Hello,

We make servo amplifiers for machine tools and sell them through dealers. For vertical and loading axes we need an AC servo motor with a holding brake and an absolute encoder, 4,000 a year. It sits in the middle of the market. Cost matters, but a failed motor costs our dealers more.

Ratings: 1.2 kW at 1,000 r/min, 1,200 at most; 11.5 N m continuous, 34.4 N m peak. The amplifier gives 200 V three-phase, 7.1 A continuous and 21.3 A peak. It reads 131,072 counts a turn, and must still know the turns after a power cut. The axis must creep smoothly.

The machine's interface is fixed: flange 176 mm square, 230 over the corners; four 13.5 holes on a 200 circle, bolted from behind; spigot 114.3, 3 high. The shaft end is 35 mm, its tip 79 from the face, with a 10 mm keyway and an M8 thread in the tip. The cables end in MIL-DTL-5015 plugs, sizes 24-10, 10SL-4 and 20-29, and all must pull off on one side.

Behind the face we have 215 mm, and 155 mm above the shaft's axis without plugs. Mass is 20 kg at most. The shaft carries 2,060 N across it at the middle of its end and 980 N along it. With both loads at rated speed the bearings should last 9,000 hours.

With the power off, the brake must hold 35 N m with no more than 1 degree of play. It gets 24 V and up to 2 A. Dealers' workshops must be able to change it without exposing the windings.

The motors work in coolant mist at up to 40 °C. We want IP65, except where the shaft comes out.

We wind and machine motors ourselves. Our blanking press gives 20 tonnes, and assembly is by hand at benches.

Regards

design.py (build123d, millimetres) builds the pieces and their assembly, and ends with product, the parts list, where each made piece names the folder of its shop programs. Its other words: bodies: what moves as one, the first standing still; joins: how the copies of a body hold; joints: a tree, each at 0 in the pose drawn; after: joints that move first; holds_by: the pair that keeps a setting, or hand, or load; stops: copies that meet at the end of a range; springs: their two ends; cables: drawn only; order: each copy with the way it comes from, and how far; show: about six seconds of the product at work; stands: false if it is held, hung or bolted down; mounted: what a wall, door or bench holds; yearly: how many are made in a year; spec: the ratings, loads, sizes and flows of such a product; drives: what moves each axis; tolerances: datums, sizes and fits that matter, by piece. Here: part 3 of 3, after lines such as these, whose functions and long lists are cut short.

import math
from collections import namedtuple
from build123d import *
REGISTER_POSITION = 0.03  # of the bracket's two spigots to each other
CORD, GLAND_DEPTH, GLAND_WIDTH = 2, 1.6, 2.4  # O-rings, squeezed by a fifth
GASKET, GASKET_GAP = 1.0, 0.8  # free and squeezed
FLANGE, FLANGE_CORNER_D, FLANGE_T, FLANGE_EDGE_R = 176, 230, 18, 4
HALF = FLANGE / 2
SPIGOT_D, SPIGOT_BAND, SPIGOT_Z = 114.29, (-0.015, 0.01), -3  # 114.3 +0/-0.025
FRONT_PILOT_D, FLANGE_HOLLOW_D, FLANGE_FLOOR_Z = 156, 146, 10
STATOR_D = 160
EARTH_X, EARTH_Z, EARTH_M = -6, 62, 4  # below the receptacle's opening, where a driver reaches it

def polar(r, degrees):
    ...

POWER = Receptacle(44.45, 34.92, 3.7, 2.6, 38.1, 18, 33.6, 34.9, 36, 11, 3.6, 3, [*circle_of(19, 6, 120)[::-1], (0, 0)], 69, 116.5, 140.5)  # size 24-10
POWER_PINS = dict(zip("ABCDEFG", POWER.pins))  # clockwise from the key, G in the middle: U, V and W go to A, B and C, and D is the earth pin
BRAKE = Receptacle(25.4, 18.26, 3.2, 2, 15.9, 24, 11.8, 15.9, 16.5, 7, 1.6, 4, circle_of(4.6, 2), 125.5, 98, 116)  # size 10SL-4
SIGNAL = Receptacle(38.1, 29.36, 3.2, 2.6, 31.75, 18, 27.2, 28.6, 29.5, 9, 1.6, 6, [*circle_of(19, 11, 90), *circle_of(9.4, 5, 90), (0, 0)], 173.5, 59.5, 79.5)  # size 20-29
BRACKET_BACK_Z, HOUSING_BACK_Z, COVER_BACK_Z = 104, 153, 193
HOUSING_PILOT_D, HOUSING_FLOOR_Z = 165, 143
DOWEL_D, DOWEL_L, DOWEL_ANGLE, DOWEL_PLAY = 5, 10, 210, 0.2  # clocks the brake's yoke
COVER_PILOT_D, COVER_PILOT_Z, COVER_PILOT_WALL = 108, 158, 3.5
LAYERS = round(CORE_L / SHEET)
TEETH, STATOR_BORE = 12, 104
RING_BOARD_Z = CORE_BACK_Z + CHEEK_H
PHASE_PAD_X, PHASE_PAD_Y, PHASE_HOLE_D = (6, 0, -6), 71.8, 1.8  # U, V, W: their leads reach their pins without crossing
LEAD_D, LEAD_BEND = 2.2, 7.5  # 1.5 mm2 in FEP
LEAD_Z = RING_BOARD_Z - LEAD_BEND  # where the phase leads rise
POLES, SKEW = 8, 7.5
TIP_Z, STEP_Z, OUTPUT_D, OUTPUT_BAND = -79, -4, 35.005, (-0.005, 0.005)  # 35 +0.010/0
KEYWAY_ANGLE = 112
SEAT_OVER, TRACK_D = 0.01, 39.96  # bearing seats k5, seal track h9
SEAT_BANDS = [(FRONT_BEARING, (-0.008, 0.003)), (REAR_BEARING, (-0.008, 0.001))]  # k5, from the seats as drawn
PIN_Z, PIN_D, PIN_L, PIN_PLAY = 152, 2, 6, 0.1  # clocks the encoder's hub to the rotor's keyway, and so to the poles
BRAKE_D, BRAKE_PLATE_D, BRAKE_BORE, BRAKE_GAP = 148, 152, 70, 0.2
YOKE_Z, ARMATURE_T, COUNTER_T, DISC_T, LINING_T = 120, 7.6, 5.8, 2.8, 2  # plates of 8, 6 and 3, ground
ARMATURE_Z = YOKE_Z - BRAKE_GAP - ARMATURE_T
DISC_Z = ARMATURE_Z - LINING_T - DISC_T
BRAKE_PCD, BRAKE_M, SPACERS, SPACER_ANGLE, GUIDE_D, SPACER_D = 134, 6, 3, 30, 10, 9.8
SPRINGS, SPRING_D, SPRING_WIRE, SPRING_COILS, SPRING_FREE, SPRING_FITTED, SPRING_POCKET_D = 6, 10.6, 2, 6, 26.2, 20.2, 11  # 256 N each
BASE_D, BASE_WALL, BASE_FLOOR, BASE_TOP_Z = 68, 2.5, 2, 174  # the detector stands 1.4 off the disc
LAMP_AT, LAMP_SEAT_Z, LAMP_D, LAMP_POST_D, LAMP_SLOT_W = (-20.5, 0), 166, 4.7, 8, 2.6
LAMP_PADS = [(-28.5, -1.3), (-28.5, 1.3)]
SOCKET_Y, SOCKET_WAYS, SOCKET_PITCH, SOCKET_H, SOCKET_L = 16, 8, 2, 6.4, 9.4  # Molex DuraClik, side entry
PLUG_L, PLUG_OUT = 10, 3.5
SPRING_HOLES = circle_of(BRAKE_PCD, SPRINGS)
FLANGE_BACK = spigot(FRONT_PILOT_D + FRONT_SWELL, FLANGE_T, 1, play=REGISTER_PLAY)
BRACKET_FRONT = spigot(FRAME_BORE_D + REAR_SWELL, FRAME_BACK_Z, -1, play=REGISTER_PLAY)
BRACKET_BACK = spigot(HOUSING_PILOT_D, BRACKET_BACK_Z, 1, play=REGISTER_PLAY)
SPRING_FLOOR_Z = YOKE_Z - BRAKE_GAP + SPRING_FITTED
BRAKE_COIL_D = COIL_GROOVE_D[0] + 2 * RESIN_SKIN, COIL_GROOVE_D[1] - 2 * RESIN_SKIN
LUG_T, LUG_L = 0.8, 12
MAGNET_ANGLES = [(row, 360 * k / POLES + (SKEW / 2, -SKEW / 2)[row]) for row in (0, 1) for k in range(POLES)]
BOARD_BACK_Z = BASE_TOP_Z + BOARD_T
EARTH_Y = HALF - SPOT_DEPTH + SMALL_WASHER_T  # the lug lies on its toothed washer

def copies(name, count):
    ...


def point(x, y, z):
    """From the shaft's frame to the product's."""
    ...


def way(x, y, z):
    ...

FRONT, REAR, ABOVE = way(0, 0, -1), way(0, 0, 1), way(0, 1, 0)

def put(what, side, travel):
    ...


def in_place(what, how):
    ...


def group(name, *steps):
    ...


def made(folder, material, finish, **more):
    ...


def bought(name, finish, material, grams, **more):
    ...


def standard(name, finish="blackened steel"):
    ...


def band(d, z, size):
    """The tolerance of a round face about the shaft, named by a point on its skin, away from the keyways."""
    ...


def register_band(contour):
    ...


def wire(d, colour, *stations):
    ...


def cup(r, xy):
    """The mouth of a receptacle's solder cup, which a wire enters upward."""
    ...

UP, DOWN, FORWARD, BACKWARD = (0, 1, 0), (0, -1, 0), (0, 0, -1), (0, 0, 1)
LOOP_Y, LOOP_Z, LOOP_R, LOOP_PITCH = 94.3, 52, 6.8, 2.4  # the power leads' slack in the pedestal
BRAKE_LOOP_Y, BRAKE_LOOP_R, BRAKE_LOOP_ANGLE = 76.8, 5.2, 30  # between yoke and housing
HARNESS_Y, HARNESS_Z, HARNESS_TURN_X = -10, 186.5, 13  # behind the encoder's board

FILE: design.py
def phase_lead(x, r, *rest):
    """From the board up through the gasket, and round the pedestal's nose: the receptacle lifts out for soldering."""
    return [((x, PHASE_PAD_Y, RING_BOARD_Z), FORWARD), ((x, PHASE_PAD_Y + LEAD_BEND, LEAD_Z), UP), ((x, HALF + GASKET, LEAD_Z), UP),
            ((x - 3, HALF + GASKET + LEAD_BEND, LEAD_Z - LEAD_BEND), (-0.4, 0, -1)), ((-r, LOOP_Y + 1, LOOP_Z), FORWARD), ((0, LOOP_Y, LOOP_Z - r), (1, 0, 0)), ((r, LOOP_Y, LOOP_Z), BACKWARD), *rest]


def earth_lead():
    y, z = EARTH_Y + 2, EARTH_Z - LUG_L
    return [((EARTH_X, y, z), FORWARD), ((EARTH_X + LOOP_R, y, z - LOOP_R), (1, 0, 0)), ((EARTH_X + 2 * LOOP_R, y, z), BACKWARD), ((-4, y + 1, POWER.z), (-0.6, 0.3, 1)), cup(POWER, POWER_PINS["D"])]


def brake_lead(pin):
    """125 long, so that it is threaded through the receptacle's opening before the yoke goes into the housing.
    Its slack then lies round the yoke, away from the disc."""
    x, r, z, s = pin[0], BRAKE_LOOP_R, BRAKE.z, math.copysign(1, pin[0])
    rim = math.hypot(abs(x) + r, BRAKE_LOOP_Y)
    near, far = 90 - s * BRAKE_LOOP_ANGLE, 90 - s * (BRAKE_LOOP_ANGLE + math.degrees(r / rim))
    return [((x, BRAKE_COIL_D[1] / 2, z), UP), ((x, BRAKE_LOOP_Y - r, z), UP), ((x, BRAKE_LOOP_Y, z + r), BACKWARD), ((x + s * r, BRAKE_LOOP_Y, z + 2 * r), (s, 0, 0)),
            ((*polar(rim, near), z + 2 * r), (*polar(s, near - 90), 0)), ((*polar(rim, far), z + r), FORWARD), ((*polar(rim, near), z), (*polar(s, near + 90), 0)),
            ((x + s * r, BRAKE_LOOP_Y, z), (-s, 0, 0)), ((x, BRAKE_LOOP_Y + r, z), UP), cup(BRAKE, pin)]


def lamp_lead(x, y):
    """Under the lamp's post and up past the disc's rim."""
    end, r = LAMP_SEAT_Z - 2.5, 2.4
    return [((LAMP_AT[0], y / 2, end), FORWARD), ((LAMP_AT[0] - r, y / 2, end - r), (-1, 0, 0)), ((x + r, y / 2, end - r), (-1, 0, 0)), ((x, y, end), BACKWARD), ((x, y, BASE_TOP_Z), BACKWARD)]


def harness_wire(k, pin):
    """With 100 mm of slack: the cover comes off far enough for fingers to pull the plug."""
    x, y, z = (k - (SOCKET_WAYS - 1) / 2) * SOCKET_PITCH, SOCKET_Y + SOCKET_L / 2 + PLUG_OUT, BOARD_BACK_Z + SOCKET_H / 2
    s, r, turn = math.copysign(1, x), (HARNESS_Z - z) / 2, HARNESS_TURN_X - abs(x)
    return [((x, y, z), UP), ((x, y + r, z + r), BACKWARD), ((x, y, HARNESS_Z), DOWN), ((x, HARNESS_Y, HARNESS_Z), DOWN), ((x + s * turn, HARNESS_Y - turn, HARNESS_Z), (s, 0, 0)),
            ((x + 2 * s * turn, HARNESS_Y, HARNESS_Z), UP), ((x + 2 * s * turn, SOCKET_Y, HARNESS_Z), UP), cup(SIGNAL, pin)]


STACKS = [copies("Stator sheet", TEETH * LAYERS)[k * LAYERS:(k + 1) * LAYERS] for k in range(TEETH)]
ROTOR_STACK, MAGNETS, COILS, INSULATORS = copies("Rotor sheet", LAYERS), copies("Magnet", 2 * POLES), copies("Coil", TEETH), copies("Insulator", 2 * TEETH)
PAPERS, PINS = copies("Slot paper", 2 * TEETH), copies("Terminal pin", 2 * TEETH)
ENCODER_INNER, ENCODER_OUTER = copies("Encoder bearing inner ring", 2), copies("Encoder bearing outer ring", 2)
BRAKE_SPRINGS, LOCK_WASHERS = copies("Brake spring", SPRINGS), copies("Lock washer", 8)
SEAL_WASHERS, SMALL_SEAL_WASHERS = copies("Seal washer", 4 + SPACERS), copies("Receptacle seal washer", 8)
SIGNAL_CUPS = sorted(sorted(SIGNAL.pins, key=lambda p: p[1])[:SOCKET_WAYS])
WELD_SPOTS = 5
LOCKED = [("Retainer screw", 4, "Bearing retainer-1"), ("Plate screw", SPACERS, "Brake yoke-1"), ("Yoke screw", SPACERS, "Brake yoke-1"), ("Hub screw", 1, "Shaft-1"),
          ("Base screw", 2, "Brake housing-1"), ("Power screw", 4, "Frame-1"), ("Brake receptacle screw", 4, "Brake housing-1"), ("Encoder receptacle screw", 4, "Encoder cover-1")]
RECEPTACLES = ("Power", POWER), ("Brake", BRAKE), ("Encoder", SIGNAL)
PAINT = "#1d1f22 paint"
POWER_UNIT, BRAKE_UNIT, SIGNAL_UNIT = "receptacle CE05-2A24-10PD, 7 pins, 500 V 46 A, earth pin tied to its conductive shell", "receptacle MS3102A10SL-4P, 2 pins, 13 A", "receptacle MS3102A20-29P, 17 pins, 13 A"
FRONT_UNIT, REAR_UNIT = "deep groove ball bearing 6208-2RS, 40 x 80 x 18", "deep groove ball bearing 6205-2RS, 25 x 52 x 15"
ENCODER_UNIT, PLUG_UNIT = "deep groove ball bearing 6803-2Z P5, 17 x 26 x 5, matched for preload", "Molex DuraClik connector, 8 ways, 3 A, for 125 C"


def receptacle_steps(name, r):
    return put(f"{name} gasket-1", ABOVE, 15), put([f"{name} receptacle-1", *copies(f"{name} contact", len(r.pins))], ABOVE, 30)


product = {
    "name": "AC servo motor 1.2 kW with holding brake",
    "yearly": 4000,
    "pieces": {
        "Frame": made("frame", "aluminium 6063-T6", PAINT),
        "Flange": made("flange", "aluminium A356", "aluminium"),
        "Bearing retainer": made("retainer", "steel C45", "zinc steel"),
        "Rear bracket": made("bracket", "aluminium A356", PAINT),
        "Brake housing": made("housing", "aluminium A356", PAINT),
        "Encoder cover": made("cover", "aluminium A380", PAINT),
        "Pedestal": made("pedestal", "aluminium A380", PAINT),
        "Pedestal gasket": made("pedestal_gasket", "rubber NBR", "black rubber"),
        "Power gasket": made("power_gasket", "rubber NBR", "black rubber"),
        "Stator sheet": made("stator_sheet", "electrical steel M400-50A", "steel"),
        "Insulator": made("insulator", "PBT-GF30 V0", "#e8e4d4 plastic"),
        "Connection board": made("connection_board", "FR4", "green"),
        "Shaft": made("shaft", "steel C45", "steel"),
        "Rotor sheet": made("rotor_sheet", "electrical steel M400-50A", "steel"),
        "Balance plate": made("balance_plate", "stainless steel 304", "stainless steel"),
        "Brake hub": made("brake_hub", "steel C45", "blackened steel"),
        "Brake disc": made("brake_disc", "structural steel S355", "steel"),
        "Lining": made("lining", "bakelite", "#5a4632 plastic"),  # moulded phenolic friction material
        "Armature": made("armature", "mild steel S235", "steel"),
        "Counter plate": made("counter_plate", "mild steel S235", "steel"),
        "Brake yoke": made("brake_yoke", "mild steel S235", "zinc steel"),
        "Brake spring": made("brake_spring", "spring steel", "steel"),
        "Spacer": made("spacer", "free-cutting steel 11SMnPb30", "steel"),
        "Coil washer": made("coil_washer", "PET", "#e8e4d4 plastic"),
        "Bearing liner": made("bearing_liner", "steel C45", "steel"),
        "Dust shield": made("dust_shield", "galvanised steel DX51D", "zinc steel"),
        "Encoder tether": made("encoder_tether", "stainless spring steel 301", "stainless steel", flexible=True),
        "Encoder base": made("encoder_base", "PPS-GF40", "#2a2a2a plastic"),
        "Encoder hub": made("encoder_hub", "stainless steel 303", "stainless steel"),
        "Encoder board": made("encoder_board", "FR4", "green"),
        "Coil": bought("enamelled copper wire 0.53, class F, 260 turns, 3.02 ohm", "copper", "copper", 76),
        "Slot paper": bought("aramid slot paper 0.25, class F, from the roll", "#e9dfc0 plastic", "aramid paper", 0.4),
        "Terminal pin": bought("knurled terminal pin 1.2 x 10, tinned brass", "tin", "brass", 0.1),
        "Stator potting": bought("epoxy potting resin, class F", "clear", "epoxy resin", 260),
        "Magnet": bought("NdFeB arc magnet N42SH, 32 x 20.6 x 6, nickel plated", "nickel", "NdFeB", 24.5),
        "Magnet binding": bought("glass banding tape 0.3, resin-cured", "#c9b77a plastic", "glass fibre", 7),
        "Brake coil": bought("enamelled copper wire 0.475, class F, 525 turns, 24 V 34 W", "copper", "copper", 280),
        "Brake potting": bought("epoxy potting compound, class F, black", "black plastic", "epoxy resin", 30),
        "Front bearing inner ring": bought(FRONT_UNIT, "steel", "bearing steel 100Cr6", 110),
        "Front bearing outer ring": bought(FRONT_UNIT, "steel", "bearing steel 100Cr6", 260),
        "Rear bearing inner ring": bought(REAR_UNIT, "steel", "bearing steel 100Cr6", 40),
        "Rear bearing outer ring": bought(REAR_UNIT, "steel", "bearing steel 100Cr6", 90),
        "Encoder bearing inner ring": bought(ENCODER_UNIT, "steel", "bearing steel 100Cr6", 2.7),
        "Encoder bearing outer ring": bought(ENCODER_UNIT, "steel", "bearing steel 100Cr6", 5),
        "Bearing circlip": bought("circlip DIN 471 40 x 1.75", "blackened steel", "spring steel", 6, flexible=True),
        "Hub circlip": bought("circlip DIN 471 35 x 1.5", "blackened steel", "spring steel", 4, flexible=True),
        "Wave washer": bought("bearing preload wave washer for a 52 bore, 0.5 thick, 4.1 high, 140 N at 2.4 mm", "blackened steel", "spring steel", 2.8, flexible=True),
        "Oil seal": bought("shaft seal DIN 3760 A 40 x 60 x 8 NBR", "black rubber", "rubber NBR", 22),
        "Flange O-ring": standard(f"ORING {FRONT_PILOT_D}x{CORD}", "black rubber"),
        "Frame O-ring": standard(f"ORING {STATOR_D}x{CORD}", "black rubber"),
        "Housing O-ring": standard(f"ORING {HOUSING_PILOT_D}x{CORD}", "black rubber"),
        "Cover O-ring": standard(f"ORING {COVER_PILOT_D}x{CORD}", "black rubber"),
        "Hub key": bought("parallel key DIN 6885 A 10 x 8 x 22", "steel", "steel C45", 12.5),
        "Encoder lamp": bought("infrared LED 850 nm 1.5 V 20 mA 0.03 W, lensed can, with leads", "chrome", "steel", 0.4),
        "Code disc": bought("chromium-on-glass code disc 50 x 20 x 1, 17-bit nonius tracks", "clear", "glass", 4),
        "Turn magnet": bought("NdFeB ring magnet 16 x 9 x 1.5, magnetised across", "nickel", "NdFeB", 1.5),
        "Board socket": bought(PLUG_UNIT, "white plastic", "PBT", 1),
        "Harness plug": bought(PLUG_UNIT, "white plastic", "PBT", 0.6),
        "Power receptacle": bought(POWER_UNIT, "black zinc", "aluminium", 48),
        "Brake receptacle": bought(BRAKE_UNIT, "black zinc", "aluminium", 9),
        "Encoder receptacle": bought(SIGNAL_UNIT, "black zinc", "aluminium", 30),
        "Power contact": bought(POWER_UNIT, "brass", "brass", 3),
        "Brake contact": bought(BRAKE_UNIT, "brass", "brass", 0.5),
        "Encoder contact": bought(SIGNAL_UNIT, "brass", "brass", 0.5),
        "Brake gasket": bought("flange gasket for size 10SL receptacles, NBR 1 mm", "black rubber", "rubber NBR", 0.5),
        "Encoder gasket": bought("flange gasket for size 20 receptacles, NBR 1 mm", "black rubber", "rubber NBR", 1),
        "Earth lug": bought("ring terminal DIN 46234 4-2.5", "tin", "copper", 0.7),
        "Earth washer": bought("toothed lock washer DIN 6797 A 4.3", "zinc steel", "spring steel", 0.2),
        "Rating plate": bought("self-adhesive polyester label 48 x 40", "#c8cacc plastic", "PET", 0.5),
        "Lock washer": bought("serrated safety washer VS 8, 8.4 x 13 x 1.2", "blackened steel", "spring steel", 0.7),
        "Cover washer": bought("serrated safety washer S 4, 4.3 x 7 x 0.5", "blackened steel", "spring steel", 0.1),
        "Seal washer": bought("bonded seal M6, steel ring with NBR lip, 6.7 x 11 x 1", "blackened steel", "steel", 0.4),
        "Receptacle seal washer": bought("bonded seal M3, steel ring with NBR lip, 3.6 x 7.5 x 1", "blackened steel", "steel", 0.2),
        "Shim": bought("shim ring 6 x 10 x 0.3", "steel", "spring steel", 0.12),
        "Shield shim": bought("shim ring DIN 988 25 x 35 x 1", "steel", "spring steel", 3.7),
        "Yoke dowel": standard(f"ISO2338 {DOWEL_D}x{DOWEL_L}", "steel"),
        "Encoder pin": bought(f"half-length grooved pin DIN 1474 {PIN_D} x {PIN_L}", "steel", "steel", 0.15),  # its grooved half is sold 0.1 over the hole, and grips in the turning shaft; drawn as fitted
        "Earth screw": standard("ISO7045 M4x8", "zinc steel"),
        "Frame screw": standard("ISO4762 M8x25"),
        "Housing screw": standard("ISO4762 M8x60"),
        "Retainer screw": standard("ISO4762 M6x25"),
        "Plate screw": standard("ISO10642 M6x30"),
        "Yoke screw": standard("ISO4762 M6x20"),
        "Cover screw": standard("ISO4762 M4x10"),
        "Base washer": standard("ISO7089 M3", "zinc steel"),
        "Base screw": standard("ISO4762 M3x6"),
        "Hub screw": standard("ISO7380 M4x10"),
        "Board screw": standard("TAPPING 2.9x9.5", "zinc steel"),
        "Tether screw": standard("TAPPING 2.9x6.5", "zinc steel"),
        "Power screw": standard("ISO4762 M3x40"),
        "Brake receptacle washer": standard("ISO7089 M3"),
        "Brake receptacle screw": standard("ISO7045 M3x8"),
        "Encoder receptacle screw": standard("ISO7045 M3x10"),
    },
    "bodies": {
        "stator": [],
        "rotor": ["Shaft-1", *ROTOR_STACK, *copies("Balance plate", 2), *MAGNETS, "Magnet binding-1", "Front bearing inner ring-1", "Rear bearing inner ring-1", "Bearing circlip-1",
                  "Hub circlip-1", "Hub key-1", "Brake hub-1", "Dust shield-1", "Shield shim-1", "Encoder pin-1", "Encoder hub-1", *ENCODER_INNER, "Code disc-1", "Turn magnet-1", "Hub screw-1"],
        "disc": ["Brake disc-1", *copies("Lining", 2)],
        "armature": ["Armature-1"],
    },
    "joins": [
        *[[a, b, "glue"] for stack in (*STACKS, ROTOR_STACK) for a, b in zip(stack, stack[1:])],  # bonding varnish, which the strip is sold with
        *[[STACKS[k - 1][n], STACKS[k][n], "weld"] for k in range(TEETH) for n in range(LAYERS // (2 * WELD_SPOTS), LAYERS, max(LAYERS // WELD_SPOTS, 1))],  # laser spots, in the notch of each outer seam
        [STACKS[0][LAYERS // 2], "Frame-1", "press"],
        *[[COILS[k // 2], name, "tie"] for names in (INSULATORS, PAPERS) for k, name in enumerate(names)],
        *[[pin, other, how] for k, pin in enumerate(PINS) for other, how in ((INSULATORS[k // 2 * 2 + 1], "press"), (COILS[k // 2], "solder"), ("Connection board-1", "solder"))],
        *[[name, "Frame-1", "glue"] for name in ("Stator potting-1", "Rating plate-1")], ["Stator potting-1", "Connection board-1", "glue"],
        *[[name, "Shaft-1", "press"] for name in ("Balance plate-1", "Balance plate-2", "Front bearing inner ring-1", "Rear bearing inner ring-1", "Encoder pin-1")],
        *[[name, "Brake housing-1", "press"] for name in ("Bearing liner-1", "Yoke dowel-1")],
        *[[name, "Encoder hub-1", "press"] for name in ENCODER_INNER], *[[name, "Encoder base-1", "glue"] for name in ENCODER_OUTER],
        *[[name, ROTOR_STACK[LAYERS // 4 + k // POLES * LAYERS // 2], "glue"] for k, name in enumerate(MAGNETS)],
        [ROTOR_STACK[0], "Shaft-1", "glue"],  # retaining compound along the whole stack, against chatter of its tabs
        ["Magnet binding-1", MAGNETS[0], "glue"],  # cured onto all the magnets
        ["Oil seal-1", "Flange-1", "press"],  # its rubber is sold 0.3 over the bore, and drawn as fitted
        *[[name, "Brake disc-1", "glue"] for name in copies("Lining", 2)],
        ["Brake potting-1", "Brake yoke-1", "glue"], ["Brake potting-1", "Brake coil-1", "glue"], ["Brake potting-1", "Coil washer-1", "glue"],
        ["Code disc-1", "Encoder hub-1", "glue"], ["Turn magnet-1", "Encoder hub-1", "glue"], ["Encoder lamp-1", "Encoder base-1", "glue"],
        ["Board socket-1", "Encoder board-1", "solder"],
        *[[pin, f"{name} receptacle-1", "press"] for name, r in RECEPTACLES for pin in copies(f"{name} contact", len(r.pins))],
        *[[screw, piece, "glue"] for name, count, piece in LOCKED for screw in copies(name, count)],  # medium thread locker, which a key undoes
    ],
    "joints": [
        {"name": "brake release", "type": "slide", "on": "stator", "moves": "armature", "at": point(0, 0, ARMATURE_Z), "axis": REAR, "range": [0, BRAKE_GAP]},
        {"name": "shaft", "type": "hinge", "on": "stator", "moves": "rotor", "at": point(0, 0, 0), "axis": FRONT, "after": {"brake release": BRAKE_GAP, "disc float": BRAKE_GAP / 2}},
        {"name": "disc float", "type": "slide", "on": "rotor", "moves": "disc", "at": point(0, 0, DISC_Z), "axis": REAR, "range": [0, BRAKE_GAP], "after": {"brake release": BRAKE_GAP}, "holds_by": ["Lining-2", "Armature-1"]},
    ],
    "stops": [
        {"joint": "brake release", "at": 0, "between": ["Armature-1", "Lining-2"]},
        {"joint": "brake release", "at": BRAKE_GAP, "between": ["Armature-1", "Brake yoke-1"]},
        {"joint": "disc float", "at": 0, "between": ["Lining-1", "Counter plate-1"]},
        {"joint": "disc float", "at": BRAKE_GAP, "between": ["Lining-2", "Armature-1"]},
    ],
    "springs": [{"copy": name, "from": ["stator", point(*xy, SPRING_FLOOR_Z)], "to": ["armature", point(*xy, YOKE_Z - BRAKE_GAP)]} for name, xy in zip(BRAKE_SPRINGS, SPRING_HOLES)],
    "drives": [
        {"joint": "shaft", "by": [COILS[0], MAGNETS[0]], "rated": 11.5, "peak": 34.4, "speed": 7200, "brake": True},
    ],
    # Supply, all from the amplifier's cabinet, which holds the breaker, the overload trip, the brake's fuse and its surge absorber.
    # Its stop button opens the main contactor and the brake supply, so that the springs apply the brake.
    #   U, V, W   200 V, 7.1 A (21.3 A peak): power receptacle's pins A, B and C, three leads of 1.5 mm2, connection board, terminal pins, four coils a phase in star
    #   earth     power receptacle's pin D, 1.5 mm2, lug on a toothed washer on a bare spot face of the frame; shell and pedestal through the pedestal's bare columns
    #   brake     24 V, 1.4 A, through the amplifier's interlock relay: brake receptacle, two sleeved leads of 0.5 mm2, brake coil
    #   encoder   5 V, 0.15 A, battery 3.6 V, two RS-422 pairs and shield: encoder receptacle, eight wires, plug, encoder board
    #   lamp      up to 17 mA from the encoder board, which holds its light steady: two leads
    "cables": [
        wire(LEAD_D, "red", *phase_lead(PHASE_PAD_X[0], LOOP_R, ((6.6, LOOP_Y, LOOP_Z + 2), (-0.2, 0, 1)), cup(POWER, POWER_PINS["A"]))),
        wire(LEAD_D, "white", *phase_lead(PHASE_PAD_X[1], LOOP_R + LOOP_PITCH, ((LOOP_R + LOOP_PITCH, LOOP_Y, POWER.z - 7), BACKWARD), cup(POWER, POWER_PINS["B"]))),
        wire(LEAD_D, "black", *phase_lead(PHASE_PAD_X[2], LOOP_R + 2 * LOOP_PITCH, ((14, LOOP_Y, POWER.z - 3), BACKWARD), ((11, LOOP_Y, POWER.z + 4), (-1, 0, 0.8)), cup(POWER, POWER_PINS["C"]))),
        wire(LEAD_D, "green", *earth_lead()),
        *[wire(1.6, "blue", *brake_lead(pin)) for pin in BRAKE.pins],
        *[wire(1.1, colour, *harness_wire(k, pin)) for k, (colour, pin) in enumerate(zip(("red", "black", "orange", "blue", "white", "yellow", "brown", "grey"), SIGNAL_CUPS))],
        *[wire(0.7, colour, *lamp_lead(*pad)) for colour, pad in zip(("black", "red"), LAMP_PADS)],
    ],
    "order": [
        *[group(f"tooth {k + 1}", *[put(name, REAR, 5) for name in stack], put(INSULATORS[2 * k], FRONT, 25), put(INSULATORS[2 * k + 1], REAR, 25),
                put(PINS[2 * k:2 * k + 2], REAR, 10), put(PAPERS[2 * k:2 * k + 2], REAR, 60), in_place(COILS[k], "wound")) for k, stack in enumerate(STACKS)],
        group("stator ring", *[put(f"@tooth {k + 1}", REAR, 70) for k in range(TEETH)], put("Connection board-1", REAR, 20)),  # welded, then soldered with its leads, on the bench
        group("stator and frame", put("Frame-1", REAR, 10), put("@stator ring", REAR, 80),  # into the frame at 200 C, which is then 0.4 wider than the ring
              in_place("Stator potting-1", "poured")),
        group("rotor and flange",
              put("Shaft-1", REAR, 10), put("Balance plate-1", REAR, 140), *[put(name, REAR, 140) for name in ROTOR_STACK],
              *[put(name, way(*polar(1, KEYWAY_ANGLE + a), 0), 15) for name, (_, a) in zip(MAGNETS, MAGNET_ANGLES)], put("Balance plate-2", REAR, 100), in_place("Magnet binding-1", "wound"),
              put("Encoder pin-1", way(*polar(1, KEYWAY_ANGLE), 0), 10),
              put("Bearing retainer-1", FRONT, 120), put(["Front bearing inner ring-1", "Front bearing outer ring-1"], FRONT, 115), put("Bearing circlip-1", FRONT, 95),
              put("Flange-1", FRONT, 115), put(SEAL_WASHERS[:4], FRONT, 15), put(copies("Retainer screw", 4), FRONT, 40), put("Oil seal-1", FRONT, 95), put("Flange O-ring-1", REAR, 150)),
        put("@rotor and flange", REAR, 10),  # the motor is built on its shaft, whose tip stands on the nest's anvil: the rear bearing's press force stays in the shaft
        put("@stator and frame", REAR, 160), put(LOCK_WASHERS[:4], FRONT, 20), put(copies("Frame screw", 4), FRONT, 40),
        group("bracket", put("Rear bracket-1", REAR, 10), put("Frame O-ring-1", FRONT, 15), put("Housing O-ring-1", REAR, 15)),
        put("@bracket", REAR, 85),
        put("Hub key-1", way(*polar(1, KEYWAY_ANGLE), 0), 12), put("Brake hub-1", REAR, 75), put("Hub circlip-1", REAR, 50),
        put("Dust shield-1", REAR, 40), put("Shield shim-1", REAR, 40), put(["Rear bearing inner ring-1", "Rear bearing outer ring-1"], REAR, 40),
        group("friction disc", put("Brake disc-1", REAR, 10), put("Lining-1", FRONT, 10), put("Lining-2", REAR, 10)),
        group("brake", put("Brake yoke-1", REAR, 10), put("Coil washer-1", FRONT, 25), put("Brake coil-1", FRONT, 25), in_place("Brake potting-1", "poured"), put(BRAKE_SPRINGS, FRONT, 25), put("Armature-1", FRONT, 15),
              put(copies("Spacer", SPACERS), FRONT, 20), put(copies("Shim", SPACERS), FRONT, 10), put("@friction disc", FRONT, 15), put("Counter plate-1", FRONT, 15), put(copies("Plate screw", SPACERS), FRONT, 35)),
        group("housing and brake",  # wired and tried on the bench; grease keeps the wave washer in its liner
              put("Brake housing-1", REAR, 10), put("Bearing liner-1", FRONT, 50), put("Wave washer-1", FRONT, 50), put("Yoke dowel-1", FRONT, 45), put("@brake", FRONT, 50),
              put(SEAL_WASHERS[4:], REAR, 15), put(copies("Yoke screw", SPACERS), REAR, 30),
              *receptacle_steps("Brake", BRAKE), put(copies("Brake receptacle washer", 4), ABOVE, 25), put(copies("Brake receptacle screw", 4), ABOVE, 30)),
        put("@housing and brake", REAR, 75),  # with 24 V on its receptacle the disc is free: the hub's cone centres it, and the shaft is turned until the teeth meet. It comes off likewise
        put(LOCK_WASHERS[4:], REAR, 20), put(copies("Housing screw", 4), REAR, 80),
        group("encoder",
              put("Encoder hub-1", FRONT, 10), put("Encoder base-1", FRONT, 30),  # the hub's rear face stands on the anvil, and the base on a ring round it
              *[put([ENCODER_INNER[k], ENCODER_OUTER[k]], FRONT, 20) for k in (1, 0)],  # pressed on by their inner rings; the outer rings slide into their glue
              put("Encoder lamp-1", REAR, 15),
              put("Code disc-1", REAR, 10), put("Turn magnet-1", REAR, 10),  # the disc is centred on the turning hub under a microscope, and its glue cured by light
              put("Encoder board-1", REAR, 15), put("Board socket-1", REAR, 10), put(copies("Board screw", 3), REAR, 15),
              put("Encoder tether-1", FRONT, 15), put(copies("Tether screw", 2), FRONT, 15)),
        put("@encoder", REAR, 25), put("Hub screw-1", REAR, 25),
        put(copies("Base washer", 2), REAR, 30), put(copies("Base screw", 2), REAR, 35),  # direct current holds the rotor on a pole, and the tether is turned until the encoder reads zero
        put("Harness plug-1", ABOVE, 10),
        put("Cover O-ring-1", REAR, 30), put("Encoder cover-1", REAR, 35), put(copies("Cover washer", 4), REAR, 45), put(copies("Cover screw", 4), REAR, 50),
        put("Earth washer-1", ABOVE, 10), put("Earth lug-1", ABOVE, 10), put("Earth screw-1", ABOVE, 15),
        put("Pedestal gasket-1", ABOVE, 15), put("Pedestal-1", ABOVE, 15), *receptacle_steps("Power", POWER), *receptacle_steps("Encoder", SIGNAL),
        put(SMALL_SEAL_WASHERS, ABOVE, 25), put(copies("Power screw", 4), ABOVE, 65), put(copies("Encoder receptacle screw", 4), ABOVE, 35),
        put("Rating plate-1", way(1, 0, 0), 10),
    ],
    "show": [
        {"move": {"brake release": BRAKE_GAP}, "seconds": 0.3},
        {"move": {"disc float": BRAKE_GAP / 2}, "seconds": 0.2},
        {"move": {"shaft": 1080}, "seconds": 2.5},
        {"move": {"shaft": 900}, "seconds": 0.8},
        {"move": {"shaft": 0}, "seconds": 1.8},
        {"move": {"disc float": 0, "brake release": 0}, "seconds": 0.4},
    ],
    "tolerances": {
        "Shaft": {"features": [band(OUTPUT_D, (TIP_Z + STEP_Z) / 2, OUTPUT_BAND), *[band(b.bore + SEAT_OVER, b.z + b.w / 2, size) for b, size in SEAT_BANDS]]},
        "Flange": {"features": [band(SPIGOT_D, SPIGOT_Z / 2, SPIGOT_BAND), register_band(FLANGE_BACK)]},
        "Rear bracket": {"features": [{**register_band(BRACKET_FRONT), "position": REGISTER_POSITION}, register_band(BRACKET_BACK)]},
    },
    "stands": False,
    "mounted": ["Flange-1"],
    "spec": {
        "size": [FLANGE, COVER_BACK_Z - TIP_Z, HALF + POWER.top_y], "grams": 18000, "volts": 200, "watts": 1200, "ip": 65,  # but for the shaft's passage
        "work": [{"drive": "brake release", "by": "motor", "out": "brake release", "travel": BRAKE_GAP, "rated": 2200}],  # 740 ampere-turns against 1540 N of springs; the motor is the brake's electromagnet
        "mates": [["Flange-1", "PCD 200"], ["Shaft-1", "M8"]],
        "loads": [{"on": "Shaft-1", "newtons": 2060, "way": [0, 0, -1], "at": point(0, 0, (TIP_Z + STEP_Z) / 2)}, {"on": "Shaft-1", "newtons": 980, "way": REAR, "at": point(0, 0, TIP_Z)},
                  {"joint": "shaft", "newton_metres": 34.4}],
    },
}
